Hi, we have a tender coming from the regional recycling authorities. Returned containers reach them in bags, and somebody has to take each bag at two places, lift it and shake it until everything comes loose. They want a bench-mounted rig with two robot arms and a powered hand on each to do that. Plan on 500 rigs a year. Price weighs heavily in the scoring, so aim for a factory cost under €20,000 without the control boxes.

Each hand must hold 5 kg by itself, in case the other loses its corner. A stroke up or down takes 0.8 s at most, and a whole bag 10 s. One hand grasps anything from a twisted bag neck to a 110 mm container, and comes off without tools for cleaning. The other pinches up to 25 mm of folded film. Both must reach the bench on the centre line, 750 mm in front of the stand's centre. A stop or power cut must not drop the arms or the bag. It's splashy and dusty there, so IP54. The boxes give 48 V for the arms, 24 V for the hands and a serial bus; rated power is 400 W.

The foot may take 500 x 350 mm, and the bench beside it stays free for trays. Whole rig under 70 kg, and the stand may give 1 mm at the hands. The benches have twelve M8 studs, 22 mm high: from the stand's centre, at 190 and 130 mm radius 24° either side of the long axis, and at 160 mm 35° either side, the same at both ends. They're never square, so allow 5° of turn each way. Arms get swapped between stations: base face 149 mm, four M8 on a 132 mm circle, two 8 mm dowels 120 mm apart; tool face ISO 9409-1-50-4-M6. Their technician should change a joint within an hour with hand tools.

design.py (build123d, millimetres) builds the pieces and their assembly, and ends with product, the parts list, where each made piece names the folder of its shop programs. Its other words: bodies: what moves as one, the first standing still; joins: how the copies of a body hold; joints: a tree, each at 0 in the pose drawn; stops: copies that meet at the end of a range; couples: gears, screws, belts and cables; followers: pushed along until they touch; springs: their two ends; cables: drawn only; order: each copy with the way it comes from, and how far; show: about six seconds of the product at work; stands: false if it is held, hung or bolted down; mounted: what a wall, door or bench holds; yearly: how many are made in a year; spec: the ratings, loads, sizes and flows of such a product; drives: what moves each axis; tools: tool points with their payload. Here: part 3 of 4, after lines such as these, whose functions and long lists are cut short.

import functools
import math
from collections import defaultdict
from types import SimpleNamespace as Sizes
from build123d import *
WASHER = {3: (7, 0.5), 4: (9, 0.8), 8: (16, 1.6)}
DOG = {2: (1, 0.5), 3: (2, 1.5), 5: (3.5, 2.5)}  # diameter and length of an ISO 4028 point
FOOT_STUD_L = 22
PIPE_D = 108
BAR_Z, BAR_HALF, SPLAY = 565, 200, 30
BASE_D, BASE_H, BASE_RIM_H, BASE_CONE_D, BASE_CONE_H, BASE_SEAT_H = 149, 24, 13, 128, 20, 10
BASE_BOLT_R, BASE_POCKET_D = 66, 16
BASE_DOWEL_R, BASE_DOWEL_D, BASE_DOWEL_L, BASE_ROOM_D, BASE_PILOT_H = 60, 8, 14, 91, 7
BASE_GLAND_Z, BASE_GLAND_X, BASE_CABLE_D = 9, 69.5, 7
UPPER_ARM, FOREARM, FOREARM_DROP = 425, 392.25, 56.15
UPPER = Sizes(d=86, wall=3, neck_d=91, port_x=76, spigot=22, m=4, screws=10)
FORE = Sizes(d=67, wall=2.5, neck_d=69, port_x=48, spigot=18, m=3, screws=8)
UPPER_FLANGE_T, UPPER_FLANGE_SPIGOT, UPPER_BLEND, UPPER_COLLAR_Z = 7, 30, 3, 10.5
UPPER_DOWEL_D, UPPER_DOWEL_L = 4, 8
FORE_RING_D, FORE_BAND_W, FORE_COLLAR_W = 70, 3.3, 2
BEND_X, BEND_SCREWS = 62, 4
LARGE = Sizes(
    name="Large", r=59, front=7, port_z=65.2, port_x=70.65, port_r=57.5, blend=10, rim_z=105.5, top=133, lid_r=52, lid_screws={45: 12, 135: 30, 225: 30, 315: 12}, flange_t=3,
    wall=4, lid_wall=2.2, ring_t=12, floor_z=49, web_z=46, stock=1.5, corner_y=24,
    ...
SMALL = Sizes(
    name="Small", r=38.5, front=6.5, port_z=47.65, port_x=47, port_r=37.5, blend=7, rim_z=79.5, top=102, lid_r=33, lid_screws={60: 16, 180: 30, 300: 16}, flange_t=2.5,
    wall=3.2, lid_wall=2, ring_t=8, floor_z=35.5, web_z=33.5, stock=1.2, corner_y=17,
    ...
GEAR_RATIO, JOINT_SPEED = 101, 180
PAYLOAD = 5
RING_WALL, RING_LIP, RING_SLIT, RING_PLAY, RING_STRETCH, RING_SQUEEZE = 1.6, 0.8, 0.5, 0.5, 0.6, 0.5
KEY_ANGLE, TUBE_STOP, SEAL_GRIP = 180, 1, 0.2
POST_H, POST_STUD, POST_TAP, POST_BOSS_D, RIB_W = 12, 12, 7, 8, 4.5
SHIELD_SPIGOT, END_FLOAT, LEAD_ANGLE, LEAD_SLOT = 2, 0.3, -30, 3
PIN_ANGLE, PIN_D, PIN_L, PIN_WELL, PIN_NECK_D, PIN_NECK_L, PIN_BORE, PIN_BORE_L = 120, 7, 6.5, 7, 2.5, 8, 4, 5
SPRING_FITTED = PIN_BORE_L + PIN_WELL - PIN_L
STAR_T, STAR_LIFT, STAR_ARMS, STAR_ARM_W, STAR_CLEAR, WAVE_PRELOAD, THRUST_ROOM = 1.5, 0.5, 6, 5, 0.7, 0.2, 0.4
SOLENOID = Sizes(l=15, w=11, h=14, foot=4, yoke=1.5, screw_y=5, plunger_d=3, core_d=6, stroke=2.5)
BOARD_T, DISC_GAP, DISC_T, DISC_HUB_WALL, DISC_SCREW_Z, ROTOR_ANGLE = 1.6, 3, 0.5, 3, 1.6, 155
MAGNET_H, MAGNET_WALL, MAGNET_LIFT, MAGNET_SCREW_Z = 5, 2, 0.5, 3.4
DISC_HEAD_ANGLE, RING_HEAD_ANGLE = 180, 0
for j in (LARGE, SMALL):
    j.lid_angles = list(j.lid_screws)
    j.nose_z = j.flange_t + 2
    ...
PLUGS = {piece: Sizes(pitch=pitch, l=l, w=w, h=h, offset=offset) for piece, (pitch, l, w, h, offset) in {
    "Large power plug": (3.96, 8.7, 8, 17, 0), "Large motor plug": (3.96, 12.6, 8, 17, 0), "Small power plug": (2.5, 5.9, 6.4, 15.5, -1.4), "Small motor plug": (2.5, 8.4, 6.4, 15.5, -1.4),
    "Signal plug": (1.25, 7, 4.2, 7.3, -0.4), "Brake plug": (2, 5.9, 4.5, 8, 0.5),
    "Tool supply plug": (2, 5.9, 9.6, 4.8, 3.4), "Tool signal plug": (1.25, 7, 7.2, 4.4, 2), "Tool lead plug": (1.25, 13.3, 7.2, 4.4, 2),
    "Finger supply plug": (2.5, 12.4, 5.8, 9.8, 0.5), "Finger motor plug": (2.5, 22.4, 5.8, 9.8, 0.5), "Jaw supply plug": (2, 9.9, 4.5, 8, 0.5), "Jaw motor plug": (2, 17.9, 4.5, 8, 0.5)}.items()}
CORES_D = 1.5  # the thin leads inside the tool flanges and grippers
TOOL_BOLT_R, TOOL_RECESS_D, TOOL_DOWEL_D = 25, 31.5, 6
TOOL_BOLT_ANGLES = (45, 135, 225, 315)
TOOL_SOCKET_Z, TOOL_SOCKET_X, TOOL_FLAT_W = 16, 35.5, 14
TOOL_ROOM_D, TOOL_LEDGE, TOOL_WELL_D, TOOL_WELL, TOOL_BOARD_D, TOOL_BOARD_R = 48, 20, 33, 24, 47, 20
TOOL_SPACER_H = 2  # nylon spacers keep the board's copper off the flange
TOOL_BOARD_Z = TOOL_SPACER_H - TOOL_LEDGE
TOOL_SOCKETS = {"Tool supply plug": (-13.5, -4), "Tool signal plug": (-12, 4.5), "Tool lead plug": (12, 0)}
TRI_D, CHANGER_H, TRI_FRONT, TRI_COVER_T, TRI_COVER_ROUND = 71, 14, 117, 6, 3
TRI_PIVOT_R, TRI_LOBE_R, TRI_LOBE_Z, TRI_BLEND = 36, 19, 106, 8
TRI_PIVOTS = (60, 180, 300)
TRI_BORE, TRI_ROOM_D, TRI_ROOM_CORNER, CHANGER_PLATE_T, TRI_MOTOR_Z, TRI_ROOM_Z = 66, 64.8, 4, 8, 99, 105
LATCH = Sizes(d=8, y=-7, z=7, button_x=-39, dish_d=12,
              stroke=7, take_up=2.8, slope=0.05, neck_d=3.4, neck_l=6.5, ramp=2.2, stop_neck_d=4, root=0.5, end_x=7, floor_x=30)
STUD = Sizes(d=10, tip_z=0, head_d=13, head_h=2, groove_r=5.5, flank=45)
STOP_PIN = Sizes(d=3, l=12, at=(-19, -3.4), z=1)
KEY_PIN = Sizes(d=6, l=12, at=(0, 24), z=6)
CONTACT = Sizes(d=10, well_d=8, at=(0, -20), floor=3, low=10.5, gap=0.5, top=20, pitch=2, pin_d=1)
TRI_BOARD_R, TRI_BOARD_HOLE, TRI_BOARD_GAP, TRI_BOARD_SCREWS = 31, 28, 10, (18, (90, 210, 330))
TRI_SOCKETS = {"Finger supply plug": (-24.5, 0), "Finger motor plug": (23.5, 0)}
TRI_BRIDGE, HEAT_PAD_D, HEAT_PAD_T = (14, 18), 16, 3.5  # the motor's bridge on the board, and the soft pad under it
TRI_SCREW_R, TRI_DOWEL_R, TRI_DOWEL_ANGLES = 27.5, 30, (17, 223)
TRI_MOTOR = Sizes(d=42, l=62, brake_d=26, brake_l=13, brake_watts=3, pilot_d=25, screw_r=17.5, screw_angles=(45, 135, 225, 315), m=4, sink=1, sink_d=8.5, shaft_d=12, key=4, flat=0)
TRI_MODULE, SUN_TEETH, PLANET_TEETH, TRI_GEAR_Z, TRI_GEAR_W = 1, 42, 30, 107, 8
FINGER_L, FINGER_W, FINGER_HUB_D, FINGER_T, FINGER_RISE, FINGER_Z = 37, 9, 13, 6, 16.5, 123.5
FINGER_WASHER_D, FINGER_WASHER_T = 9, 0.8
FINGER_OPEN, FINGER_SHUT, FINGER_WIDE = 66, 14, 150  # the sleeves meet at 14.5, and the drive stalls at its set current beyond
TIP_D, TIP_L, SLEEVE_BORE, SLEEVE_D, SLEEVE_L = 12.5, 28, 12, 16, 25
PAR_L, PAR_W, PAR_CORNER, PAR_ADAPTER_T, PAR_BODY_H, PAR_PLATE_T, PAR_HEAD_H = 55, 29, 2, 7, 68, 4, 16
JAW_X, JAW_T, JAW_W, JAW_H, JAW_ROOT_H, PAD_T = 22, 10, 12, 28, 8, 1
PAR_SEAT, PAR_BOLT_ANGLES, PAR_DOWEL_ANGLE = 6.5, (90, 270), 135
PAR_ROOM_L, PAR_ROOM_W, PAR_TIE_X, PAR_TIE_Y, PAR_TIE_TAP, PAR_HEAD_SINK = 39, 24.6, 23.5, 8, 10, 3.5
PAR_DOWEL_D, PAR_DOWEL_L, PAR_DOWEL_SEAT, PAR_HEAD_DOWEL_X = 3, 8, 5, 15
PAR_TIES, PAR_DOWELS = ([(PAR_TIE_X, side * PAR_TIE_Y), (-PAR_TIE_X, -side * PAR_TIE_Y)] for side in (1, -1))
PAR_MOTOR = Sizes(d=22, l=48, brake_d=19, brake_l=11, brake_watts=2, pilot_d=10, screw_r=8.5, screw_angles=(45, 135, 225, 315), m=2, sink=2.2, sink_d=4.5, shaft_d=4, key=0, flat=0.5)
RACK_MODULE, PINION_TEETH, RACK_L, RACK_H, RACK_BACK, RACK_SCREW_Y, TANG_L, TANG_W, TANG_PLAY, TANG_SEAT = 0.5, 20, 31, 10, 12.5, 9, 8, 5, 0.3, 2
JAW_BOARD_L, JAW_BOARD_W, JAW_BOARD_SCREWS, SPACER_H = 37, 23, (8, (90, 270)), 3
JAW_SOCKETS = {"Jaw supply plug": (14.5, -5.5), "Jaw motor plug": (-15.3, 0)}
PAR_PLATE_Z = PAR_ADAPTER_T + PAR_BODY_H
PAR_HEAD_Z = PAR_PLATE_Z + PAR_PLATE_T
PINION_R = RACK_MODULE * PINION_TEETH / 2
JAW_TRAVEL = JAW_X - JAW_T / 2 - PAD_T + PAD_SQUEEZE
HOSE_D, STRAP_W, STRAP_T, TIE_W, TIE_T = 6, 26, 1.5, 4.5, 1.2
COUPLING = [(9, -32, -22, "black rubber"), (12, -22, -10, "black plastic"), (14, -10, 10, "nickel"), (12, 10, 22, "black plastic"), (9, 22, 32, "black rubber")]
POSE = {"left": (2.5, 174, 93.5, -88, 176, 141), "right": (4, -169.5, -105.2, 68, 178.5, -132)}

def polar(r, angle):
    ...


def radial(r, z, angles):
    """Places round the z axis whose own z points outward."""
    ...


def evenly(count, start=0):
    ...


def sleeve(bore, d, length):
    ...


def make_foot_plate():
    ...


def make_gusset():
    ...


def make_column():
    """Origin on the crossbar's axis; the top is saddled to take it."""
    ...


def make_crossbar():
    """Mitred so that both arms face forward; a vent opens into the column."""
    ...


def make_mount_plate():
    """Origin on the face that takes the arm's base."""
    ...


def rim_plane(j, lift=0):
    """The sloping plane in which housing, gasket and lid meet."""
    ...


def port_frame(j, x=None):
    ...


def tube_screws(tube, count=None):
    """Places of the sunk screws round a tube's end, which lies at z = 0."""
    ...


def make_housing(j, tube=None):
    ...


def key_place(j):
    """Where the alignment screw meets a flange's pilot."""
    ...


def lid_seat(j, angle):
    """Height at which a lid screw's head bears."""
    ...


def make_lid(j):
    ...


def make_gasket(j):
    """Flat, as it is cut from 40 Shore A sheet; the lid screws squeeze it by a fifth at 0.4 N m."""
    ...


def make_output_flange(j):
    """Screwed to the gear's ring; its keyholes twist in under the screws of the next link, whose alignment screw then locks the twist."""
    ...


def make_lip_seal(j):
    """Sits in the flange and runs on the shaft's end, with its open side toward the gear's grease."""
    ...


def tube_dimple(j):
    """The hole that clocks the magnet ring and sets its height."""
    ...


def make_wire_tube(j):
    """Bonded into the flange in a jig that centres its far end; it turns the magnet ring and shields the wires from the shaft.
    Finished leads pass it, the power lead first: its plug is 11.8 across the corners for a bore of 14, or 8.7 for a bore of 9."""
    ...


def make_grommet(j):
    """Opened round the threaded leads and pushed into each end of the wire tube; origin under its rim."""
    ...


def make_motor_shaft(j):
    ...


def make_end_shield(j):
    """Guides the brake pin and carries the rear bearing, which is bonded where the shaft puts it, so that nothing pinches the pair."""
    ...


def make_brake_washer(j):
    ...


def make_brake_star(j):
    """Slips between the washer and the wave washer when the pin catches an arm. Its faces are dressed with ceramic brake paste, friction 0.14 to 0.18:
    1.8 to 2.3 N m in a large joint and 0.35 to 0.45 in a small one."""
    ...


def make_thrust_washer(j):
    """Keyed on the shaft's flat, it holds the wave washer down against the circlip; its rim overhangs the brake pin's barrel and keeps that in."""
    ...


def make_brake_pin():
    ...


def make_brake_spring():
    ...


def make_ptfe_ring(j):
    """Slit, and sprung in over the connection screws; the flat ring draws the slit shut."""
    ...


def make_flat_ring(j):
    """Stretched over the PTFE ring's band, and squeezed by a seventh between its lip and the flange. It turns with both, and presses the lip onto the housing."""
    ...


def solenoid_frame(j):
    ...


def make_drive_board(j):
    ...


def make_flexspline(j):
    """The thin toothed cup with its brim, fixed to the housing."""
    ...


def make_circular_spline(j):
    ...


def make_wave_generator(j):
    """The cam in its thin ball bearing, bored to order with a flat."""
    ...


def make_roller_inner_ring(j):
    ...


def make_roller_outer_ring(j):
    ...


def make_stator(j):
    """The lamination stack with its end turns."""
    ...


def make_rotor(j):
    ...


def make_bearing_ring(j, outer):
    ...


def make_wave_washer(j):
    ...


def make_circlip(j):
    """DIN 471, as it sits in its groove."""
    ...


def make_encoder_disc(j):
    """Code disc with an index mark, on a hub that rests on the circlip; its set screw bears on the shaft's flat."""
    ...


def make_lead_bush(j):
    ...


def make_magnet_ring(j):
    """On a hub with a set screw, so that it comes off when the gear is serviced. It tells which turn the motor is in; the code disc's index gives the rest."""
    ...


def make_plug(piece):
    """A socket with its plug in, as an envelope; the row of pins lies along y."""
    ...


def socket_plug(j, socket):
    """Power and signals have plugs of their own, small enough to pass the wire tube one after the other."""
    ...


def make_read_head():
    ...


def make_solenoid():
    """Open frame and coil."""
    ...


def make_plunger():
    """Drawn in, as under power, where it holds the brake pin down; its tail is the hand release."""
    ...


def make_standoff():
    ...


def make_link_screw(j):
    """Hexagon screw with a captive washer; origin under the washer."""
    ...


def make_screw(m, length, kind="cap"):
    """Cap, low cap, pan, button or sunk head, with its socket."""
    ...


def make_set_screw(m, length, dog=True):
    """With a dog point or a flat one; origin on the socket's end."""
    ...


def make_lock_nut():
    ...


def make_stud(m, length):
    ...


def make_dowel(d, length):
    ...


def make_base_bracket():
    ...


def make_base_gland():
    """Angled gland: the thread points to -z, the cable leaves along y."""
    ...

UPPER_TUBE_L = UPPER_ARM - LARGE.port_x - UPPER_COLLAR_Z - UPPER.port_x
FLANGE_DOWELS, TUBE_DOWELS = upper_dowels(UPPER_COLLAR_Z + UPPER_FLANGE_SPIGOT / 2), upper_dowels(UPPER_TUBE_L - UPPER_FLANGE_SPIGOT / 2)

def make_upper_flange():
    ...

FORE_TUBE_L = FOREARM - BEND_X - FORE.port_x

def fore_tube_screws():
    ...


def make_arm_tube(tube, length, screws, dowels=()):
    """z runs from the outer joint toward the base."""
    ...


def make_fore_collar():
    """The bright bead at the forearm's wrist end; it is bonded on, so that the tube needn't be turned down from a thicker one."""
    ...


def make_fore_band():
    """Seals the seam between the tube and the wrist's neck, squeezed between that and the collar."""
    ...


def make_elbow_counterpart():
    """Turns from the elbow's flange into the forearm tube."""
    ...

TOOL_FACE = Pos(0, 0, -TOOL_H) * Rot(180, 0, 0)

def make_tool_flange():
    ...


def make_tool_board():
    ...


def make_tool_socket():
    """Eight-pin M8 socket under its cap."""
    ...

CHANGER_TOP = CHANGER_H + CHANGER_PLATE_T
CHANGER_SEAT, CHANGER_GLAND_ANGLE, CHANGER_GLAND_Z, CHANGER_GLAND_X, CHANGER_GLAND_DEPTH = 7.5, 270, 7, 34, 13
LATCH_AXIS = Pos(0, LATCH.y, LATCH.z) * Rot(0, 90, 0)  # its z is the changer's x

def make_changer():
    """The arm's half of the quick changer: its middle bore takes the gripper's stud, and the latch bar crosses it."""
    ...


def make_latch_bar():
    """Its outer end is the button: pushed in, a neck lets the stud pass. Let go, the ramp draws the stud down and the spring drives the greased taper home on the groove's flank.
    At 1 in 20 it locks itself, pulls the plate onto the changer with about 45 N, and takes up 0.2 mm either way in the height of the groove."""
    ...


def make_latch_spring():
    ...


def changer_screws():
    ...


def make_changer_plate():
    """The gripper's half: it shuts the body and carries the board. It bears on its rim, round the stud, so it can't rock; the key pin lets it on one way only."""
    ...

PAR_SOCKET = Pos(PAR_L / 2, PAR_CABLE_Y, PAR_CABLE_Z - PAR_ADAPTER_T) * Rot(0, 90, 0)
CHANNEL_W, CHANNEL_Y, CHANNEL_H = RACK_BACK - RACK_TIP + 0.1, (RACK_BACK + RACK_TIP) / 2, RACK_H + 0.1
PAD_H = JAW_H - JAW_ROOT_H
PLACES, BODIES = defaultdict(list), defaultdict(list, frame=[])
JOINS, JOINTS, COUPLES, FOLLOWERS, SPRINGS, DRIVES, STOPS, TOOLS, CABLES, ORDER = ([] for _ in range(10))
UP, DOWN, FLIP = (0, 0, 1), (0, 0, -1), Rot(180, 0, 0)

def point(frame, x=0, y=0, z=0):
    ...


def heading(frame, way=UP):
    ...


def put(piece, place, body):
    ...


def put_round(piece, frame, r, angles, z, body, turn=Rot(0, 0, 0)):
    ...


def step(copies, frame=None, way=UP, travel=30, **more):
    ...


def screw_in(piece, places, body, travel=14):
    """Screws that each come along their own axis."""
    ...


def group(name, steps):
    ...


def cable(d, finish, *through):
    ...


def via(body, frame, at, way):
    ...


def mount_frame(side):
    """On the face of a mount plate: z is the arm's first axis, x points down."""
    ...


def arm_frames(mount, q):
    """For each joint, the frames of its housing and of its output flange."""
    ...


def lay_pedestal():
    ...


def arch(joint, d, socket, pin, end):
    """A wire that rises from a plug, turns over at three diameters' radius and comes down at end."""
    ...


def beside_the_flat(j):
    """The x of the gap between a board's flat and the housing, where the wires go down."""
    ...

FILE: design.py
def lay_joint(name, j, housing_piece, h, f, case, out):
    """One joint module, built up on the bench. case and out are the links that carry its housing and its flange."""
    n, spin, top = j.name, name + " rotor", j.board_z + BOARD_T
    housing = put(housing_piece, h, case)
    bearings = [[put(f"{n} bearing outer ring", h * Pos(0, 0, z), case), put(f"{n} bearing inner ring", h * Pos(0, 0, z), spin)] for z in (j.bearing_z, j.rear_z)]
    stator, shield = put(f"{n} stator", h, case), put(f"{n} end shield", h, case)
    bush = put(f"{n} lead bush", h * Pos(*polar(j.lead_r, LEAD_ANGLE), j.rear_z), case)
    s = h * Rot(0, 0, ROTOR_ANGLE)  # the shaft stands with its flats where the rim is low, so that a key reaches the code disc's screw
    shaft, rotor = put(f"{n} motor shaft", s, spin), put(f"{n} rotor", h * Pos(0, 0, j.stator_z - 1), spin)
    posts = put_round("Standoff", h, j.post_r, j.post_angles, j.shield_z, case)
    pin_seat, catch, push = h * solenoid_frame(j) * Pos(0, 0, j.shield_z - PIN_WELL), name + " brake pin", name + " brake plunger"
    pin, spring = put("Brake pin", pin_seat * Pos(0, 0, PIN_WELL - PIN_L), catch), put("Brake spring", pin_seat, case)
    washer = put(f"{n} brake washer", h * Pos(0, 0, j.rear_z + j.bearing_w), spin)
    star = put(f"{n} brake star", h * Pos(0, 0, j.star_z), name + " brake star")
    wave = put(f"{n} wave washer", h * Pos(0, 0, j.star_z + STAR_T), spin)
    thrust, clip = put(f"{n} thrust washer", s * Pos(0, 0, j.thrust_z), spin), put(f"{n} circlip", s * Pos(0, 0, j.clip_z), spin)
    code_disc, on_flat = put(f"{n} encoder disc", s * Pos(0, 0, j.hub_z), spin), s * radial(j.end_d / 2 - j.flat + DISC_HUB_WALL, j.hub_z + DISC_SCREW_Z, [0])[0]
    cam, ring = put(f"{n} wave generator", s, spin), put(f"{n} circular spline", f, out)
    gear = [put(f"{n} flexspline", h, case), put(f"{n} roller outer ring", h, case), put(f"{n} roller inner ring", f, out), ring, cam]
    gear_screws = put_round(f"{n} gear screw", h, j.gear_r, j.gear_angles, j.spline_z + 1, case, FLIP)
    flange, lip_seal = put(f"{n} output flange", f, out), put(f"{n} lip seal", f * Pos(0, 0, j.lip_seal_z), out)
    tube_frame = s * Pos(0, 0, TUBE_STOP - j.hub_h)
    tube, in_dimple = put(f"{n} wire tube", tube_frame, out), tube_frame * tube_dimple(j) * Pos(0, 0, MAGNET_WALL)
    flange_screws = put_round(f"{n} flange screw", f, j.spline_r, j.spline_angles, -0.3, out, FLIP)
    board = put(f"{n} drive board", h * Pos(0, 0, j.board_z), case)
    disc_head = put("Disc read head", h * Rot(0, 0, DISC_HEAD_ANGLE) * Pos(j.disc_r - 2.5, 0, j.board_z) * FLIP, case)
    ring_head = put("Ring read head", h * Rot(0, 0, RING_HEAD_ANGLE) * Pos(j.ring_head_r, 0, top), case)
    solenoid, plunger = (put(piece, h * solenoid_frame(j) * Pos(0, 0, top), body) for piece, body in (("Brake solenoid", case), ("Brake plunger", push)))
    solenoid_screws = [put("Solenoid screw", h * solenoid_frame(j) * Pos(0, y, j.board_z) * FLIP, case) for y in (SOLENOID.screw_y, -SOLENOID.screw_y)]
    board_screws = put_round("Board screw", h, j.post_r, j.post_angles, top, case)
    plugs = [put(socket_plug(j, socket), h * Pos(*at, top), case) for socket, at in j.sockets.items()]
    magnet = put(f"{n} magnet ring", s * Pos(0, 0, j.magnet_z), out)
    grommets = [put(f"{n} grommet", place, out) for place in (f * Pos(0, 0, -j.hub_h) * FLIP, f * Pos(0, 0, j.tube_z))]
    JOINS.extend([[grommets[0], flange, "press"], [grommets[1], tube, "press"], [lip_seal, flange, "press"], *[[plug, board, "solder"] for plug in plugs]])
    JOINS.extend([[stator, housing, "glue"], [rotor, shaft, "glue"], [tube, flange, "glue"], [cam, shaft, "press"], [clip, shaft, "snap"], [bush, shield, "press"],
                  [bearings[0][0], housing, "press"], [bearings[1][0], shield, "glue"], *[[inner, shaft, "press"] for _, inner in bearings], [disc_head, board, "solder"], [ring_head, board, "solder"]])
    rotor_group = group(f"{name} motor shaft", [step(shaft), step(rotor, h, UP, 60), step(bearings[1], h, UP, 30)])
    flange_group = group(f"{name} flange", [step(flange), step(tube, h, UP, 15), step(lip_seal, h, UP, j.top)])
    board_group = group(f"{name} board", [step(board), step(disc_head, h, DOWN, 5), step(ring_head, h, UP, 5), step(plugs, h, UP, 5), step([solenoid, plunger], h, UP, 12), step(solenoid_screws, h, DOWN, 10)])
    module = group(f"{name} module", [
        step(housing), step(bearings[0], h, UP, j.top), step(stator, h, UP, j.top), step(rotor_group, h, UP, j.top), step(shield, h, UP, 50), step(bush, h, UP, 50), step(posts, h, UP, 50),
        step(spring, h, UP, 45), step(pin, h, UP, 45), step(washer, h, UP, 45), step(star, h, UP, 45), step(wave, h, UP, 45), step(thrust, h, UP, 45), step(clip, h, UP, 45),
        step(code_disc, h, UP, 45), *screw_in("Disc set screw", [on_flat], spin),
        step(gear, h, DOWN, 45), step(gear_screws, h, DOWN, 45), step(flange_group, h, DOWN, j.top), step(flange_screws, h, DOWN, 35),
        step(magnet, h, UP, 25), *screw_in("Magnet set screw", [in_dimple], out), step(board_group, h, UP, 35), step(board_screws, h, UP, 30),
        # The joint's two finished leads are threaded through the bare wire tube here, and stay in it when the joint is changed
        step(grommets[0], h, DOWN, 8), step(grommets[1], h, UP, 25)])
    JOINTS.append({"name": spin, "type": "hinge", "on": case, "moves": spin, "at": point(h, z=j.stator_z), "axis": heading(h)})
    JOINTS.append({"name": name + " brake star", "type": "hinge", "on": spin, "moves": name + " brake star", "at": point(h, z=j.star_z + STAR_T / 2), "axis": heading(h), "holds_by": [wave, star]})
    for slide, z in ((push, PIN_WELL + POST_H + BOARD_T + SOLENOID.h / 2), (catch, PIN_L / 2)):
        JOINTS.append({"name": slide, "type": "slide", "on": case, "moves": slide, "at": point(pin_seat, z=z), "axis": heading(h), "range": [0, SOLENOID.stroke]})
    STOPS.extend({"joint": push, "at": at, "between": [plunger, solenoid]} for at in (0, SOLENOID.stroke))
    FOLLOWERS.append({"joint": catch, "between": [pin, plunger], "toward": 1})
    SPRINGS.append({"copy": spring, "from": [case, point(pin_seat)], "to": [catch, point(pin_seat, z=SPRING_FITTED)]})
    joint = Sizes(name=name, j=j, h=h, f=f, case=case, out=out, module=module, housing=housing, motor=[stator, rotor], gear=[cam, ring], spin=spin)
    gap_x, (brake_x, brake_y) = beside_the_flat(j), j.sockets["brake"]
    for k in (-1, 0, 1):
        lead = Vector(*polar(j.lead_r, LEAD_ANGLE)) + Vector(*polar(0.26 * j.lead_d, 180 - 120 * k))
        y = j.sockets["motor"][1] + k * PLUGS[socket_plug(j, "motor")].pitch
        cable(j.lead_d / 3, "yellow plastic", *arch(joint, j.lead_d / 3, "motor", k, (gap_x, y)), via(case, h, (gap_x, y, j.board_z), DOWN),
              via(case, h, ((gap_x + lead.X) / 2, (y + lead.Y) / 2, j.shield_z + POST_H / 2), (-1, 0, 0)),
              via(case, h, (lead.X, lead.Y, j.shield_z), DOWN), via(case, h, (lead.X, lead.Y, j.stator_z + j.stack + j.turns), DOWN))
    end = -1 if brake_x > 0 else 1
    cable(1.2, "blue plastic", via(case, h * solenoid_frame(j), (0, end * SOLENOID.l / 2, top + SOLENOID.h - 1), (0, end, 0)), via(case, h, (brake_x, brake_y, top + PLUGS["Brake plug"].h), DOWN))
    return joint


def link_screws(joint):
    """Set into the mating link beforehand, and tightened with a spanner through the gap."""
    j = joint.j
    return step(put_round(f"{j.name} link screw", joint.f, j.link_r, j.link_screws, j.flange_t, joint.out), joint.f, UP, 15)


def alignment_screw(j, frame, body):
    """Its dog point enters the slot in the flange's pilot: it clocks the joint, shares its torque and keeps it from twisting back."""
    return screw_in(f"{j.name} alignment screw", [frame * key_place(j) * Pos(0, 0, j.key_l - DOG[j.key_m][1])], body, j.key_l + 4)


def twist_on(copies, joint, way):
    """Over the screws' heads through the keyholes, then twisted to the stop and locked; the two rings then cover the gap."""
    j = joint.j
    ptfe, rubber = (put(f"{j.name} {ring} ring", joint.f * Pos(0, 0, z), joint.out) for ring, z in (("PTFE", j.front), ("flat", j.flange_t - RING_SQUEEZE / 2)))
    ORDER.extend([step(copies, joint.f, way, 25, turn={"at": point(joint.f), "axis": heading(joint.f), "angle": -j.twist * way[2]}), *alignment_screw(j, joint.f, joint.out),
                  step(ptfe, in_place="opened"), step(rubber, in_place="opened")])


def close_joint(joint):
    j, h = joint.j, joint.h
    gasket = put(f"{j.name} gasket", h * rim_plane(j).location * Pos(0, 0, -0.12), joint.case)
    lid = put(f"{j.name} lid", h, joint.case)
    screws = [put(f"Lid screw M3x{length}", h * Pos(*polar(j.lid_r, a), lid_seat(j, a)), joint.case) for a, length in j.lid_screws.items()]
    ORDER.extend([step(gasket, h, UP, 40), step(lid, h, UP, 40), step(screws, h, UP, 45)])
    return lid


def wire_socket(k, power, signal):
    """The socket and the pin of the red, the black or the white wire."""
    return (signal, 0) if k == 1 else (power, k + 0.5)


def tube_run(joint, k, power="tube"):
    """Wire k of three, from a board's socket down the wire tube, where it twists, to just outside the flange."""
    j, h, f = joint.j, joint.h, joint.f
    turn, y = ((h.inverse() * f).orientation.Z + 180) % 360 - 180, k * (j.wire_d + 0.3)
    return [*arch(joint, j.wire_d, *wire_socket(k, power, "tube signal"), (0, y)), via(joint.case, h, (0, y, j.tube_z), DOWN),
            via(joint.case, h * Rot(0, 0, turn / 2), (0, y, j.tube_z / 2), DOWN), via(joint.out, f, (0, y, -j.hub_h), DOWN)]


def port_run(joint, k, end_x=None, hand=1):
    """Wire k of three, from a board's socket down past the motor and into the side port."""
    j, h, gap_x, (socket, pin) = joint.j, joint.h, beside_the_flat(joint.j), wire_socket(k, "port", "port signal")
    run, y = arch(joint, j.wire_d, socket, pin, (gap_x, j.sockets[socket][1] + pin * PLUGS[socket_plug(j, socket)].pitch)), hand * k * (j.wire_d + 0.3)
    run.append(via(joint.case, h, (gap_x, y, j.port_z + j.port_x - j.hub_h - gap_x), DOWN))
    return run + [via(joint.case, h, (end_x, y, j.port_z), (1, 0, 0))] if end_x else run


def backward(run):
    return [[body, at, [-v for v in way]] for body, at, way in reversed(run)]


def tool_mouth(piece, pin=0):
    """Where a wire leaves one of the tool board's plugs, which lie flat with their mouths toward +x."""
    plug, (x, y) = PLUGS[piece], TOOL_SOCKETS[piece]
    return x + plug.offset + plug.w / 2, y + pin * plug.pitch, TOOL_BOARD_Z + BOARD_T + 0.6 * plug.h


def lay_harness(mount, joints):
    """Red 48 V, black return, and the twisted bus pair with the run line, from board to board."""
    base, shoulder, elbow, wrist_1, wrist_2, wrist_3 = joints
    in_tool = lambda at, way: via(wrist_3.out, wrist_3.f, at, way)
    for k, finish in zip((-1, 0, 1), ("red plastic", "black plastic", "white plastic")):
        big, thin = (k * (j.wire_d + 0.3) for j in (LARGE, SMALL))
        gland = via("frame", mount, (8 - BASE_GLAND_X, big, BASE_GLAND_Z), (-1, 0, 0))
        cable(LARGE.wire_d, finish, *tube_run(base, k), via("frame", mount, (-16, big, BASE_GLAND_Z - 4), (-1, 0, 0)), via("frame", mount, (-42, big, BASE_GLAND_Z), (-1, 0, 0)), gland)
        cable(LARGE.wire_d, finish, *port_run(base, k), *backward(tube_run(shoulder, k)))
        cable(LARGE.wire_d, finish, *port_run(shoulder, k, LARGE.port_x), *backward(port_run(elbow, k, LARGE.port_x, -1)))
        cable(SMALL.wire_d, finish, *tube_run(elbow, k, "wrists"), via(elbow.out, elbow.f, (BEND_X, thin, -FOREARM_DROP), (1, 0, 0)), *backward(port_run(wrist_1, k, SMALL.port_x)))
        cable(SMALL.wire_d, finish, *tube_run(wrist_1, k), *backward(port_run(wrist_2, k)))
        cable(SMALL.wire_d, finish, *tube_run(wrist_2, k), *backward(port_run(wrist_3, k)))
        cable(SMALL.wire_d, finish, *tube_run(wrist_3, k), in_tool(tool_mouth(*wire_socket(k, "Tool supply plug", "Tool signal plug")), (-1, 0, 0)))
    cable(CORES_D, "grey plastic", in_tool(tool_mouth("Tool lead plug"), (1, 0, 0)), in_tool((TOOL_SOCKET_X - 8, 0, CORES_D - TOOL_SOCKET_Z), (1, 0, 0)))


def lay_board(piece, frame, sockets, body):
    """A board with its sockets, built up aside."""
    board = put(piece, frame, body)
    plugs = [put(plug, frame * Pos(*at, BOARD_T), body) for plug, at in sockets.items()]
    JOINS.extend([plug, board, "solder"] for plug in plugs)
    return step(group(board + " with plugs", [step(board), step(plugs, frame, UP, 5)]), frame)


def lay_arm(arm, side):
    mount, q = mount_frame(side), POSE[arm]
    axes = [f"{arm} {axis}" for axis in ("base", "shoulder", "elbow", "wrist 1", "wrist 2", "wrist 3")]
    links = ["frame", *[f"{arm} {link}" for link in ("shoulder link", "upper arm", "forearm", "first wrist link", "second wrist link", "tool end")]]
    housings = ("Large housing", "Large housing", "Elbow housing", "Wrist housing", "Small housing", "Small housing")
    joints = []
    for k, (h, f) in enumerate(arm_frames(mount, q)):
        j, way = LARGE if k < 3 else SMALL, -1 if k < 2 else 1  # the first two housings ride on their own flanges
        joints.append(joint := lay_joint(axes[k], j, housings[k], h, f, *links[k:k + 2][::way]))
        # A full turn each way, without stops; the controller keeps the arm clear of itself, of the other arm and of the pedestal
        JOINTS.insert(-4, {"name": axes[k], "type": "hinge", "on": links[k], "moves": links[k + 1], "at": point(f, z=j.hat_z - 8), "axis": heading(f), "range": [round(end - q[k], 1) for end in (-360, 360)]})
        COUPLES.append({"follows": joint.spin, "drive": axes[k], "ratio": way * GEAR_RATIO, "between": joint.gear, "unit": True})
        DRIVES.append({"joint": axes[k], "by": joint.motor, "rated": j.rated, "peak": j.peak, "speed": JOINT_SPEED, "brake": True})
    base, shoulder, elbow, wrist_1, wrist_2, wrist_3 = joints

    dowels = put_round("Base dowel", mount, BASE_DOWEL_R, (90, 270), -BASE_DOWEL_L / 2, "frame")
    JOINS.extend([dowel, f"Mount plate-{(side + 3) // 2}", "press"] for dowel in dowels)
    gland = mount * radial(BASE_GLAND_X, BASE_GLAND_Z, [180])[0] * Rot(0, 0, 90 + side * 90)
    ORDER.extend([step(dowels, mount), step(put("Base bracket", mount, "frame"), mount), step(put_round("Base bolt", mount, BASE_BOLT_R, evenly(4, 45), BASE_SEAT_H, "frame"), mount),
                  step(put("Base gland", gland, "frame"), gland)])
    for joint in (base, shoulder):
        ORDER.append(link_screws(joint))
        twist_on(joint.module, joint, UP)

    port, tube_end = shoulder.h * port_frame(LARGE), elbow.h * port_frame(LARGE, UPPER.port_x)
    flange, upper_tube = put("Upper arm flange", port, links[2]), put("Upper arm tube", tube_end, links[2])
    pins = [(put("Upper arm dowel", port * place * Pos(0, 0, -UPPER_DOWEL_L), links[2]), port * place) for place in FLANGE_DOWELS]
    JOINS.extend([[upper_tube, flange, "glue"], *[[pin, flange, "press"] for pin, _ in pins]])
    upper = group(f"{arm} upper arm unit", [step(flange), step(upper_tube, port, UP, 40), *[step(pin, place, UP, 12) for pin, place in pins]])
    ORDER.extend([step(upper, port), *alignment_screw(LARGE, port, links[2]), step(put_round("Upper arm screw", port, LARGE.link_r, LARGE.link_screws, UPPER_FLANGE_T, links[2]), port), step(elbow.module, port),
                  *screw_in("Upper tube screw", [tube_end * place for place in tube_screws(UPPER)], links[2])])

    fore_end = wrist_1.h * port_frame(SMALL, FORE.port_x)
    bend, fore_tube = put("Elbow counterpart", elbow.f, links[3]), put("Forearm tube", fore_end, links[3])
    collar, band = put("Forearm collar", fore_end * Pos(0, 0, FORE_BAND_W), links[3]), put("Forearm band", fore_end * Pos(0, 0, -RING_SQUEEZE / 2), links[3])
    JOINS.extend([[fore_tube, bend, "glue"], [collar, fore_tube, "glue"]])
    screws = [fore_end * place for place in fore_tube_screws()]
    twist_on(group(f"{arm} forearm unit", [step(bend), step(fore_tube, fore_end, DOWN), step(collar, fore_end, DOWN), *screw_in("Forearm tube screw", screws[FORE.screws:], links[3]), link_screws(elbow)]), elbow, DOWN)
    ORDER.extend([step(wrist_1.module, fore_end, DOWN), *screw_in("Forearm tube screw", screws[:FORE.screws], links[3]), step(band, in_place="opened")])
    for joint, following in ((wrist_1, wrist_2), (wrist_2, wrist_3)):
        twist_on(group(f"{following.name} with screws", [step(following.module), link_screws(joint)]), joint, DOWN)

    f, tool = wrist_3.f, links[6]
    socket, face = f * radial(TOOL_SOCKET_X, -TOOL_SOCKET_Z, [0])[0], f * TOOL_FACE
    tool_flange, dowel = put("Tool flange", f, tool), put("Tool dowel", face * Pos(TOOL_BOLT_R, 0, -6), tool)
    JOINS.append([dowel, tool_flange, "press"])  # an m6 pin tapped into the standard's H7 hole, a transition fit
    twist_on(group(f"{arm} tool flange", [step(tool_flange), step(put_round("Tool board spacer", f, TOOL_BOARD_R, (90, 270), -TOOL_LEDGE, tool), f),
                                          lay_board("Tool board", f * Pos(0, 0, TOOL_BOARD_Z), TOOL_SOCKETS, tool), step(put_round("Tool board screw", f, TOOL_BOARD_R, (90, 270), TOOL_BOARD_Z + BOARD_T, tool), f),
                                          step(put("Tool socket", socket, tool), socket), step(dowel, face), link_screws(wrist_3)]), wrist_3, DOWN)
    lids = [close_joint(joint) for joint in joints]
    lay_harness(mount, joints)
    return Sizes(joints=joints, links=links, gland=gland, face=face, tool=tool, lids=lids, upper=(upper_tube, tube_end), fore=(fore_tube, fore_end))


def lay_gripper_board(piece, screws, sockets, g, z, body):
    return [step(put_round("Board spacer", g, *screws, z, body), g), lay_board(piece, g * Pos(0, 0, z + SPACER_H), sockets, body),
            step(put_round("Gripper board screw", g, *screws, z + SPACER_H + BOARD_T, body), g)]


def lay_changer(g, wrist, hand):
    """Bolts the arm's half to the tool flange, and builds the gripper's half aside."""
    plug, axis, latch = g * radial(CHANGER_GLAND_X, CHANGER_GLAND_Z, [CHANGER_GLAND_ANGLE])[0] * Rot(0, 0, 180), g * LATCH_AXIS, "changer latch"
    changer, bar, spring = put("Changer", g, wrist), put("Latch bar", axis, latch), put("Latch spring", axis * Pos(0, 0, LATCH.end_x), wrist)
    stop, key = (put(piece, g * Pos(*pin.at, pin.z), wrist) for piece, pin in (("Stop pin", STOP_PIN), ("Key pin", KEY_PIN)))
    pins, pads = put("Spring contacts", g * Pos(*CONTACT.at), wrist), put("Contact pads", g * Pos(*CONTACT.at), hand)
    plate, stud = put("Changer plate", g, hand), put("Latch stud", g, hand)
    heat_pad = put("Thermal pad", g * Pos(*TRI_BRIDGE, CHANGER_TOP), hand)
    JOINS.extend([[stop, changer, "press"], [key, changer, "press"], [pins, changer, "glue"], [pads, plate, "glue"], [stud, plate, "press"], [heat_pad, plate, "glue"]])
    arm_half = group("changer", [step(changer), step(spring, axis, DOWN, TRI_D), step(bar, axis, DOWN, TRI_D), step([stop, key], g), step(pins, g), step(put("Angled plug", plug, wrist), plug)])
    ORDER.extend([step(arm_half, g), step(put_round("Changer bolt", g, TOOL_BOLT_R, TOOL_BOLT_ANGLES, CHANGER_SEAT, wrist), g)])
    JOINTS.append({"name": latch, "type": "slide", "on": wrist, "moves": latch, "at": point(axis), "axis": heading(axis), "range": [0, LATCH.stroke]})
    JOINTS.append({"name": "tool change", "type": "slide", "on": wrist, "moves": hand, "at": point(g, z=LATCH.z), "axis": heading(g), "range": [0, CHANGER_H - STUD.tip_z + 1],
                   "after": {latch: LATCH.stroke}, "comes_out": True, "holds_by": [bar, stud]})
    # The taper ends the bar's way on the stud; with the gripper off, the bar runs on by its take-up to the stop pin
    STOPS.extend([{"joint": latch, "at": 0, "between": [bar, stud]}, {"joint": latch, "at": LATCH.stroke, "between": [bar, stop]}, {"joint": "tool change", "at": 0, "between": [plate, changer]}])
    SPRINGS.append({"copy": spring, "from": [wrist, point(axis, z=LATCH.floor_x)], "to": [latch, point(axis, z=LATCH.end_x)]})
    cable(CORES_D, "grey plastic", via(wrist, plug, (0, 0, -6), DOWN), via(wrist, g, (*CONTACT.at, CONTACT.low), (0, 1, 1)))
    hand_half = group("changer plate", [step(plate), step(stud, g), step(pads, g, DOWN), step(heat_pad, g), *lay_gripper_board("Gripper board", TRI_BOARD_SCREWS, TRI_SOCKETS, g, CHANGER_TOP, hand)])
    return plug, hand_half, {bar: [LATCH.stroke * v for v in heading(axis)]}


def lay_tri_gripper(arm):
    """The motor's sun gear turns three finger gears. Each finger presses with 50 N, and with 80 N at the peak on which the brake shuts: at friction 0.6 they hold 90 and 145 N."""
    g, tool, finger_angle, ratio = arm.face, "three-finger hand", 180 - FINGER_OPEN, SUN_TEETH / PLANET_TEETH
    plug, back, button_pushed = lay_changer(g, arm.tool, tool)
    body, cover, motor = put("Lobed body", g, tool), put("Lobed cover", g * Pos(0, 0, TRI_FRONT), tool), put("Finger motor", g * Pos(0, 0, TRI_MOTOR_Z), tool)
    sun_frame = g * Rot(0, 0, TRI_PIVOTS[0] + 180 / SUN_TEETH + FINGER_OPEN / ratio)
    output, sun = put("Finger motor shaft", sun_frame * Pos(0, 0, TRI_MOTOR_Z), "sun"), put("Sun gear", sun_frame * Pos(0, 0, TRI_GEAR_Z), "sun")
    inner, outer = put_round("Finger bush", g, TRI_PIVOT_R, TRI_PIVOTS, TRI_ROOM_Z + 1, tool, FLIP), put_round("Finger bush", g, TRI_PIVOT_R, TRI_PIVOTS, TRI_FRONT - 1, tool)
    dowels = put_round("Cover dowel", g, TRI_DOWEL_R, TRI_DOWEL_ANGLES, TRI_FRONT - 5, tool)
    JOINS.extend([[sun, output, "glue"], *[[c, body, "press"] for c in inner + dowels], *[[c, cover, "press"] for c in outer]])
    JOINTS.append({"name": "fingers", "type": "hinge", "on": tool, "moves": "sun", "at": point(g, z=TRI_MOTOR_Z), "axis": heading(g),
                   "range": [round((FINGER_SHUT - FINGER_OPEN) / ratio, 1), round((FINGER_WIDE - FINGER_OPEN) / ratio, 1)]})
    DRIVES.append({"joint": "fingers", "by": [motor, output], "rated": 8, "peak": 13, "speed": 65, "brake": True})
    gears, fitting = [], []
    for k, a in enumerate(TRI_PIVOTS, 1):
        name, pivot = f"finger {k}", g * Rot(0, 0, a) * Pos(TRI_PIVOT_R, 0, 0) * Rot(0, 0, finger_angle)
        pad = pivot * Pos(FINGER_L, 0, FINGER_Z + FINGER_RISE + FINGER_T)
        gears.append(put("Finger gear", pivot, name))
        tip, grip = put("Fingertip", pad, name), put("Tip sleeve", pad * Pos(0, 0, TIP_L - SLEEVE_L), name)
        JOINS.append([grip, tip, "press"])
        finger = group(name + " unit", [step(put("Finger", pivot * Pos(0, 0, FINGER_Z), name)), step(tip, g), step(put("Fingertip screw", pad * Pos(0, 0, -FINGER_T) * FLIP, name), g, DOWN), step(grip, g)])
        hub = pivot * Pos(0, 0, FINGER_Z + FINGER_T)
        fitting += [step(finger, g), step(put("Finger washer", hub, name), g), step(put("Finger screw", hub * Pos(0, 0, FINGER_WASHER_T), name), g)]
        JOINTS.append({"name": name, "type": "hinge", "on": tool, "moves": name, "at": point(pivot, z=TRI_GEAR_Z), "axis": heading(g)})
        COUPLES.append({"follows": name, "drive": "fingers", "ratio": -ratio, "between": [gears[-1], sun]})
    lid = group("lobed cover", [step(cover), step(outer, g, DOWN, 10)])
    gripper = group("three-finger gripper", [
        step(body), step(inner, g), step(dowels, g), step([motor, output], g, DOWN, 110), step(put_round("Finger motor screw", g, TRI_MOTOR.screw_r, TRI_MOTOR.screw_angles, TRI_ROOM_Z - TRI_MOTOR.sink, tool), g),
        step(sun, g), step(gears, g), step(lid, g), step(put_round("Cover screw", g, TRI_SCREW_R, evenly(3), TRI_FRONT + TRI_COVER_T, tool), g), *fitting,
        step(back, g, DOWN), *screw_in("Body screw", [g * place for place in changer_screws()], tool)])
    ORDER.append(step(gripper, g, aside=button_pushed))
    TOOLS.append({"on": body, "at": point(g, z=FINGER_Z + FINGER_RISE + FINGER_T + TIP_L - SLEEVE_L / 2), "payload_kg": PAYLOAD})
    # Both leads rise in the ring of room round the motor
    (supply_x, _), (motor_x, _) = TRI_SOCKETS.values()
    plug_top, lane = CHANGER_TOP + SPACER_H + BOARD_T + PLUGS["Finger motor plug"].h, -supply_x
    cable(2, "yellow plastic", via(tool, g, (motor_x, 0, plug_top), UP), via(tool, g, (TRI_MOTOR.d / 2 - 1, 0, plug_top + 18), (-1, 0, 1)))
    cable(CORES_D, "grey plastic", via(tool, g, (*CONTACT.at, CONTACT.top), UP), via(tool, g, (*polar(lane, 255), plug_top), (-0.4, 0, 1)), via(tool, g, (*polar(lane, 215), plug_top + 14), (*polar(1, 125), 0)),
          via(tool, g, (supply_x, 0, plug_top), DOWN))
    return plug

def lay_par_gripper(arm):
    """The motor's pinion drives two racks apart or together. After the guides' friction each pad presses with 90 N, and with 140 N at the peak on which the brake shuts:
    at friction 0.6 they hold 108 and 170 N, where the payload pulls with 88 N in the shake."""
    g, tool, top = arm.face * Rot(0, 0, -PAR_DOWEL_ANGLE), arm.tool, PAR_HEAD_Z + PAR_HEAD_H
    adapter = group("adapter", [step(put("Adapter", g, tool)), *lay_gripper_board("Jaw board", JAW_BOARD_SCREWS, JAW_SOCKETS, g, PAR_ADAPTER_T, tool)])
    body, relief = put("Gripper body", g * Pos(0, 0, PAR_ADAPTER_T), tool), g * Pos(0, 0, PAR_ADAPTER_T) * PAR_SOCKET
    head, motor = put("Guide head", g * Pos(0, 0, PAR_HEAD_Z), tool), put("Jaw motor", g * Pos(0, 0, PAR_PLATE_Z), tool)
    output, pinion = put("Jaw motor shaft", g * Pos(0, 0, PAR_PLATE_Z), "pinion"), put("Pinion", g * Pos(0, 0, PAR_HEAD_Z + 1), "pinion")
    JOINS.append([pinion, output, "glue"])
    JOINTS.append({"name": "jaws", "type": "hinge", "on": tool, "moves": "pinion", "at": point(g, z=PAR_PLATE_Z), "axis": heading(g), "range": [0, round(math.degrees(JAW_TRAVEL / PINION_R), 1)]})
    DRIVES.append({"joint": "jaws", "by": [motor, output], "rated": 1.2, "peak": 1.9, "speed": 280, "brake": True})
    racks, fitting = [], []
    for k, a in enumerate((0, 180), 1):
        name, side = f"jaw {k}", g * Rot(0, 0, a)
        root = side * Pos(JAW_X, 0, top + 0.1)
        racks.append(put("Rack", side * Pos(0, 0, PAR_HEAD_Z + 0.05), name))
        jaw = put("Jaw", root, name)
        pad = put("Jaw pad", root * Pos(-JAW_T / 2, 0, JAW_H - PAD_H / 2) * Rot(0, -90, 0), name)
        JOINS.append([pad, jaw, "glue"])
        fitting += [step(group(name + " unit", [step(jaw), step(pad, side, (-1, 0, 0), 5)]), g), step(put("Jaw screw", root * Pos(0, RACK_SCREW_Y, JAW_ROOT_H), name), g, UP, 45)]
        JOINTS.append({"name": name, "type": "slide", "on": tool, "moves": name, "at": point(side, 0, CHANNEL_Y, PAR_HEAD_Z + RACK_H / 2), "axis": heading(side, (-1, 0, 0)), "range": [0, JAW_TRAVEL]})
        COUPLES.append({"follows": name, "drive": "jaws", "ratio": round(math.radians(PINION_R), 6), "between": [racks[-1], pinion]})
        STOPS.extend({"joint": name, "at": at, "between": [jaw, head]} for at in (0, JAW_TRAVEL))
    plate = put("Motor plate", g * Pos(0, 0, PAR_PLATE_Z), tool)
    head_dowels = put_round("Gripper dowel", g, PAR_HEAD_DOWEL_X, (0, 180), PAR_PLATE_Z, tool)
    back_dowels, front_dowels = ([put("Gripper dowel", g * Pos(*at, z), tool) for at in PAR_DOWELS] for z in (PAR_ADAPTER_T + PAR_DOWEL_SEAT - PAR_DOWEL_L, PAR_PLATE_Z - PAR_DOWEL_SEAT))
    JOINS.extend([*[[dowel, plate, "press"] for dowel in head_dowels], *[[dowel, body, "press"] for dowel in back_dowels + front_dowels]])
    drive = group("jaw drive", [step(plate), step(head_dowels, g), step([motor, output], g, DOWN, 20),
                                step(put_round("Jaw motor screw", g, PAR_MOTOR.screw_r, PAR_MOTOR.screw_angles, PAR_HEAD_Z - PAR_MOTOR.sink, tool), g), step(pinion, g)])
    ties = [put("Tie screw", g * Pos(*at, 0.1) * FLIP, tool) for at in PAR_TIES]
    gripper = group("parallel gripper", [
        step(body), step(back_dowels, g, DOWN), step(front_dowels, g), step(put("Strain relief", relief, tool), relief), step(drive, g, UP, 65), step(racks, g), step(head, g),
        step(put_round("Head screw", g, PAR_TIE_X, (0, 180), top - PAR_HEAD_SINK, tool), g), *fitting, step(adapter, g, DOWN), step(ties, g, DOWN)])
    ORDER.extend([step(gripper, g), step(put_round("Adapter bolt", g, TOOL_BOLT_R, PAR_BOLT_ANGLES, PAR_SEAT, tool), g)])
    TOOLS.append({"on": head, "at": point(g, z=top + JAW_H - PAD_H / 2), "payload_kg": PAYLOAD})
    plug_top = PAR_ADAPTER_T + SPACER_H + BOARD_T + PLUGS["Jaw motor plug"].h
    cable(2, "yellow plastic", via(tool, g, (*JAW_SOCKETS["Jaw motor plug"], plug_top), UP), via(tool, g, (1 - PAR_MOTOR.d / 2, 0, plug_top + 14), (1, 0, 1)))
    cable(CORES_D, "grey plastic", via(tool, relief, (0, 0, -8), DOWN), via(tool, g, (*JAW_SOCKETS["Jaw supply plug"], plug_top), DOWN))
    return relief


MOUNTED = lay_pedestal()
LEFT, RIGHT = lay_arm("left", -1), lay_arm("right", 1)
LEFT_PLUG, RIGHT_PLUG = lay_tri_gripper(LEFT), lay_par_gripper(RIGHT)


def hanging(d, finish, *points):
    """A cable through free points, each (body, x, y, z), and through fixed ones, which have their heading."""
    at = [Vector(p[1]) if len(p) == 3 else Vector(*p[1:]) for p in points]
    onward = lambda k: sum(((b - a).normalized() for a, b in zip(at[max(k - 1, 0):k + 1], at[max(k - 1, 0) + 1:k + 2])), Vector()).normalized()
    cable(d, finish, *[p if len(p) == 3 else [p[0], list(p[1:]), [round(v, 3) for v in onward(k)]] for k, p in enumerate(points)])


def strap_on(piece, holder, frame, tube_d, z, angle, body, way=UP, cable_d=HOSE_D):
    """Straps the cable to a tube, at an angle round it; gives the cable's point there."""
    place = frame * Pos(0, 0, z) * Rot(0, 0, angle)
    strap = put(piece, place, body)
    JOINS.append([strap, holder, "tie"])
    ORDER.append(step(strap, in_place="tied"))
    return via(body, place, ((tube_d + cable_d) / 2 + 0.2, 0, 0), way)


def lay_outside():
    """The grippers' cables, strapped along the arms, and the base cables; all go down the column to the back of the bench."""
    along_bar, upright = Pos(0, 0, BAR_Z) * Rot(0, 90, 0), Pos(0, 0, 0)
    _, shoulder, upper, fore, wrist, _, tool = LEFT.links
    tag = Plane((-475, -590, 368), x_dir=(-1, 0, 0), z_dir=(0, -1, 0)).location
    ORDER.append(step(put("Cable tag", tag, tool), tag, UP, 20))
    hanging(HOSE_D, "black rubber", via(tool, LEFT_PLUG, (0, 18, 10), (0, 1, 0)), (tool, -430, -550, 375), via(tool, tag, (0, 0, -12), UP), via(tool, tag, (0, 0, 12), UP), (tool, -425, -630, 370),
            (tool, -355, -632, 384), (tool, -300, -615, 395), (tool, -277, -575, 447), (wrist, -305, -530, 490), (fore, -400, -510, 520), (fore, -490, -495, 520),
            strap_on("Forearm strap", *LEFT.fore, FORE.d, 195, 20, fore), (fore, -660, -375, 490), (upper, -700, -295, 475),
            (upper, -680, -185, 450), (upper, -560, -175, 415),  # a loop behind the elbow gives the slack for its stroke
            strap_on("Upper arm strap", *LEFT.upper, UPPER.d, 135, -135, upper), (upper, -385, -70, 360), (shoulder, -305, 30, 385), ("frame", -205, 30, 480),
            strap_on("Pipe strap", "Crossbar-1", along_bar, PIPE_D, -135, 0, "frame"), ("frame", -82, 35, 467), ("frame", -50, 55, 380),
            strap_on("Pipe strap", "Column-1", upright, PIPE_D, 175, 115, "frame", DOWN), ("frame", -35, 110, 60), ("frame", -35, 190, 5))

    _, shoulder, upper, fore, _, _, tool = RIGHT.links
    coupling = Plane((510, -695, 350), z_dir=(0.75, 0.45, 0.35)).location  # the loop stands out forward, with slack for the wrist's turn at the top of the shake
    hanging(HOSE_D, "black rubber", via(tool, RIGHT_PLUG, (0, 0, 18), UP), (tool, 435, -705, 335), via(tool, coupling, (0, 0, COUPLING[0][1]), UP))
    for d, *ends, finish in COUPLING:
        cable(d, finish, *[via(tool, coupling, (0, 0, z), UP) for z in ends])
    hanging(HOSE_D, "black rubber", via(tool, coupling, (0, 0, COUPLING[-1][2]), UP), (fore, 545, -620, 430), (fore, 545, -470, 470), (fore, 508, -440, 510),
            strap_on("Forearm tie", *RIGHT.fore, FORE.d, 262, 120, fore), (fore, 562, -365, 575), (fore, 600, -300, 578), (upper, 605, -232, 505), (upper, 545, -185, 430),
            strap_on("Upper arm tie", *RIGHT.upper, UPPER.d, 165, 135, upper), (upper, 390, -90, 355), (shoulder, 280, -40, 315), ("frame", 200, 15, 385), ("frame", 190, 35, 485),
            strap_on("Pipe tie", "Crossbar-1", along_bar, PIPE_D, 80, 40, "frame", DOWN), ("frame", 68, 55, 490), ("frame", 50, 56, 380),
            strap_on("Pipe tie", "Column-1", upright, PIPE_D, 240, 55, "frame", DOWN), ("frame", 35, 110, 60), ("frame", 35, 190, 5))
    for arm, side, z in ((LEFT, -1, 370), (RIGHT, 1, 300)):  # behind the crossbar, each with a tie at its own height
        hanging(BASE_CABLE_D, "#59634f rubber", via("frame", arm.gland, (0, 22, 13), (0, 1, 0)), ("frame", side * 236, 62, 622), ("frame", side * 185, 92, 575), ("frame", side * 110, 80, 520),
                ("frame", side * 45, 78, z + 100), strap_on("Base cable tie", "Column-1", upright, PIPE_D, z, 90 - side * 15, "frame", DOWN, BASE_CABLE_D),
                ("frame", side * 15, 72, 200), ("frame", side * 16, 115, 60), ("frame", side * 16, 190, 5))

    wrist_3 = RIGHT.joints[5]
    card = put("Marker card", wrist_3.h * Pos(0, 0, SMALL.top), wrist_3.case)
    JOINS.append([card, RIGHT.lids[5], "glue"])  # double-sided tape, which peels off to reach the lid screws
    ORDER.append(step(card, wrist_3.h))


lay_outside()

STATIONS = {"grasp": ((-19, -31, 22, -13, 20, 4), (17, 30, -17, 31, -19, -17)), "hang": ((21, -16, -7, -28, -20, 4), (-22, 11, 20, 48, 19, -17)),
            "level": ((46, -17, -16, -86, 45, 69), (-48, 14, 20, 96, -43, -77)), "high": ((69, -39, 14, -37, 100, 63), (-76, 42, -16, 50, -94, -76)), "rest": ((0,) * 6, (0,) * 6)}


def reach(station, seconds, **grippers):
    angles = {joint.name: q for arm, qs in zip((LEFT, RIGHT), STATIONS[station]) for joint, q in zip(arm.joints, qs)}
    return {"move": {**angles, **grippers}, "seconds": seconds}


RANGES = {joint["name"]: joint.get("range") for joint in JOINTS}
SHUT = {"fingers": RANGES["fingers"][0], "jaws": RANGES["jaws"][1]}
STROKE_SECONDS = 0.7
SHOW = [reach("grasp", 0.7, **{joint: 0.6 * at for joint, at in SHUT.items()}), {"move": SHUT, "seconds": 0.45}, reach("hang", 0.6), reach("level", 0.7),
        *[reach(station, STROKE_SECONDS) for station in ("high", "level", "high")], reach("hang", 1.1), reach("rest", 1.1, fingers=0, jaws=0)]


def copies(piece, shape):
    return [place * shape for place in PLACES[piece]]


if __name__ == "__main__":
    assembly = Compound(children=[
        *copies("Foot plate", make_foot_plate()),  # Foot plate
        *copies("Gusset", make_gusset()),  # Gusset
        *copies("Column", make_column()),  # Column
        *copies("Crossbar", make_crossbar()),  # Crossbar
        *copies("Mount plate", make_mount_plate()),  # Mount plate
        *copies("Bench stud", make_stud(8, FOOT_STUD_L)),  # Bench stud
        *copies("Foot washer", sleeve(8.4, *WASHER[8])),  # Foot washer
        *copies("Foot nut", make_lock_nut()),  # Foot nut
        *copies("Base bracket", make_base_bracket()),  # Base bracket
        *copies("Base bolt", make_screw(8, 25)),  # Base bolt
        *copies("Base dowel", make_dowel(BASE_DOWEL_D, BASE_DOWEL_L)),  # Base dowel
        *copies("Base gland", make_base_gland()),  # Base gland
        *copies("Large housing", make_housing(LARGE)),  # Large housing
        *copies("Elbow housing", make_housing(LARGE, UPPER)),  # Elbow housing
        *copies("Small housing", make_housing(SMALL)),  # Small housing
        *copies("Wrist housing", make_housing(SMALL, FORE)),  # Wrist housing
        *copies("Upper arm flange", make_upper_flange()),  # Upper arm flange
        *copies("Upper arm tube", make_arm_tube(UPPER, UPPER_TUBE_L, tube_screws(UPPER), TUBE_DOWELS)),  # Upper arm tube
        *copies("Upper arm screw", make_screw(4, 16)),  # Upper arm screw
        *copies("Upper arm dowel", make_dowel(UPPER_DOWEL_D, UPPER_DOWEL_L)),  # Upper arm dowel
        *copies("Upper tube screw", make_screw(4, 8, "sunk")),  # Upper tube screw
        *copies("Elbow counterpart", make_elbow_counterpart()),  # Elbow counterpart
        *copies("Forearm tube", make_arm_tube(FORE, FORE_TUBE_L, fore_tube_screws())),  # Forearm tube
        *copies("Forearm tube screw", make_screw(3, 8, "sunk")),  # Forearm tube screw
        *copies("Forearm collar", make_fore_collar()),  # Forearm collar
        *copies("Forearm band", make_fore_band()),  # Forearm band
        *copies("Tool flange", make_tool_flange()),  # Tool flange
        *copies("Tool board", make_tool_board()),  # Tool board
        *copies("Tool board spacer", sleeve(2.7, 5, TOOL_SPACER_H)),  # Tool board spacer
        *copies("Tool board screw", make_screw(2.5, 8)),  # Tool board screw
        *copies("Tool socket", make_tool_socket()),  # Tool socket
        *copies("Tool dowel", make_dowel(TOOL_DOWEL_D, 10)),  # Tool dowel
        *copies("Large lid", make_lid(LARGE)),  # Large lid
        *copies("Large gasket", make_gasket(LARGE)),  # Large gasket
        *copies("Large output flange", make_output_flange(LARGE)),  # Large output flange
        *copies("Large wire tube", make_wire_tube(LARGE)),  # Large wire tube
        *copies("Large motor shaft", make_motor_shaft(LARGE)),  # Large motor shaft
        *copies("Large end shield", make_end_shield(LARGE)),  # Large end shield
        *copies("Large brake washer", make_brake_washer(LARGE)),  # Large brake washer
        *copies("Large brake star", make_brake_star(LARGE)),  # Large brake star
        *copies("Large thrust washer", make_thrust_washer(LARGE)),  # Large thrust washer
        *copies("Large PTFE ring", make_ptfe_ring(LARGE)),  # Large PTFE ring
        *copies("Large flat ring", make_flat_ring(LARGE)),  # Large flat ring
        *copies("Large drive board", make_drive_board(LARGE)),  # Large drive board
        *copies("Large flexspline", make_flexspline(LARGE)),  # Large flexspline
        *copies("Large circular spline", make_circular_spline(LARGE)),  # Large circular spline
        *copies("Large wave generator", make_wave_generator(LARGE)),  # Large wave generator
        *copies("Large roller outer ring", make_roller_outer_ring(LARGE)),  # Large roller outer ring
        *copies("Large roller inner ring", make_roller_inner_ring(LARGE)),  # Large roller inner ring
        *copies("Large stator", make_stator(LARGE)),  # Large stator
        *copies("Large rotor", make_rotor(LARGE)),  # Large rotor
        *copies("Large bearing outer ring", make_bearing_ring(LARGE, outer=True)),  # Large bearing outer ring
        *copies("Large bearing inner ring", make_bearing_ring(LARGE, outer=False)),  # Large bearing inner ring
        *copies("Large wave washer", make_wave_washer(LARGE)),  # Large wave washer
        *copies("Large circlip", make_circlip(LARGE)),  # Large circlip
        *copies("Large lip seal", make_lip_seal(LARGE)),  # Large lip seal
        *copies("Large encoder disc", make_encoder_disc(LARGE)),  # Large encoder disc
        *copies("Large magnet ring", make_magnet_ring(LARGE)),  # Large magnet ring
        *copies("Large lead bush", make_lead_bush(LARGE)),  # Large lead bush
        *copies("Large grommet", make_grommet(LARGE)),  # Large grommet
        *copies("Large link screw", make_link_screw(LARGE)),  # Large link screw
        *copies("Large alignment screw", make_set_screw(LARGE.key_m, LARGE.key_l)),  # Large alignment screw
        *copies("Large gear screw", make_screw(4, 30)),  # Large gear screw
        *copies("Large flange screw", make_screw(4, 25)),  # Large flange screw
        *copies("Small lid", make_lid(SMALL)),  # Small lid
        *copies("Small gasket", make_gasket(SMALL)),  # Small gasket
        *copies("Small output flange", make_output_flange(SMALL)),  # Small output flange
        *copies("Small wire tube", make_wire_tube(SMALL)),  # Small wire tube
        *copies("Small motor shaft", make_motor_shaft(SMALL)),  # Small motor shaft
        *copies("Small end shield", make_end_shield(SMALL)),  # Small end shield
        *copies("Small brake washer", make_brake_washer(SMALL)),  # Small brake washer
        *copies("Small brake star", make_brake_star(SMALL)),  # Small brake star
        *copies("Small thrust washer", make_thrust_washer(SMALL)),  # Small thrust washer
        *copies("Small PTFE ring", make_ptfe_ring(SMALL)),  # Small PTFE ring
        *copies("Small flat ring", make_flat_ring(SMALL)),  # Small flat ring
        *copies("Small drive board", make_drive_board(SMALL)),  # Small drive board
        *copies("Small flexspline", make_flexspline(SMALL)),  # Small flexspline
        *copies("Small circular spline", make_circular_spline(SMALL)),  # Small circular spline
        *copies("Small wave generator", make_wave_generator(SMALL)),  # Small wave generator
        *copies("Small roller outer ring", make_roller_outer_ring(SMALL)),  # Small roller outer ring
        *copies("Small roller inner ring", make_roller_inner_ring(SMALL)),  # Small roller inner ring
        *copies("Small stator", make_stator(SMALL)),  # Small stator
        *copies("Small rotor", make_rotor(SMALL)),  # Small rotor
        *copies("Small bearing outer ring", make_bearing_ring(SMALL, outer=True)),  # Small bearing outer ring
        *copies("Small bearing inner ring", make_bearing_ring(SMALL, outer=False)),  # Small bearing inner ring
        *copies("Small wave washer", make_wave_washer(SMALL)),  # Small wave washer
        *copies("Small circlip", make_circlip(SMALL)),  # Small circlip
        *copies("Small lip seal", make_lip_seal(SMALL)),  # Small lip seal
        *copies("Small encoder disc", make_encoder_disc(SMALL)),  # Small encoder disc
        *copies("Small magnet ring", make_magnet_ring(SMALL)),  # Small magnet ring
        *copies("Small lead bush", make_lead_bush(SMALL)),  # Small lead bush
        *copies("Small grommet", make_grommet(SMALL)),  # Small grommet
        *copies("Small link screw", make_link_screw(SMALL)),  # Small link screw
        *copies("Small alignment screw", make_set_screw(SMALL.key_m, SMALL.key_l)),  # Small alignment screw
        *copies("Small gear screw", make_screw(3, 22)),  # Small gear screw
        *copies("Small flange screw", make_screw(3, 16)),  # Small flange screw
        *copies("Standoff", make_standoff()),  # Standoff
        *copies("Brake pin", make_brake_pin()),  # Brake pin
        *copies("Brake spring", make_brake_spring()),  # Brake spring
        *copies("Brake solenoid", make_solenoid()),  # Brake solenoid
        *copies("Brake plunger", make_plunger()),  # Brake plunger
        *copies("Solenoid screw", make_screw(2, 5)),  # Solenoid screw
        *copies("Disc read head", make_read_head()),  # Disc read head
        *copies("Ring read head", make_read_head()),  # Ring read head
        *copies("Disc set screw", make_set_screw(2, DISC_HUB_WALL, dog=False)),  # Disc set screw
        *copies("Magnet set screw", make_set_screw(2, MAGNET_WALL + DOG[2][1])),  # Magnet set screw
        *copies("Large power plug", make_plug("Large power plug")),  # Large power plug
        *copies("Large motor plug", make_plug("Large motor plug")),  # Large motor plug
        *copies("Small power plug", make_plug("Small power plug")),  # Small power plug
        *copies("Small motor plug", make_plug("Small motor plug")),  # Small motor plug
        *copies("Signal plug", make_plug("Signal plug")),  # Signal plug
        *copies("Brake plug", make_plug("Brake plug")),  # Brake plug
        *copies("Tool supply plug", make_plug("Tool supply plug")),  # Tool supply plug
        *copies("Tool signal plug", make_plug("Tool signal plug")),  # Tool signal plug
        *copies("Tool lead plug", make_plug("Tool lead plug")),  # Tool lead plug
        *copies("Finger supply plug", make_plug("Finger supply plug")),  # Finger supply plug
        *copies("Finger motor plug", make_plug("Finger motor plug")),  # Finger motor plug
        *copies("Jaw supply plug", make_plug("Jaw supply plug")),  # Jaw supply plug
        *copies("Jaw motor plug", make_plug("Jaw motor plug")),  # Jaw motor plug
        *copies("Board screw", make_screw(3, 6)),  # Board screw
        *copies("Lid screw M3x12", make_screw(3, 12, "pan")),  # Lid screw M3x12
        *copies("Lid screw M3x16", make_screw(3, 16, "pan")),  # Lid screw M3x16
        *copies("Lid screw M3x30", make_screw(3, 30, "pan")),  # Lid screw M3x30
        *copies("Changer", make_changer()),  # Changer
        *copies("Changer bolt", make_screw(6, 16)),  # Changer bolt
        *copies("Changer plate", make_changer_plate()),  # Changer plate
        *copies("Latch bar", make_latch_bar()),  # Latch bar
        *copies("Latch spring", make_latch_spring()),  # Latch spring
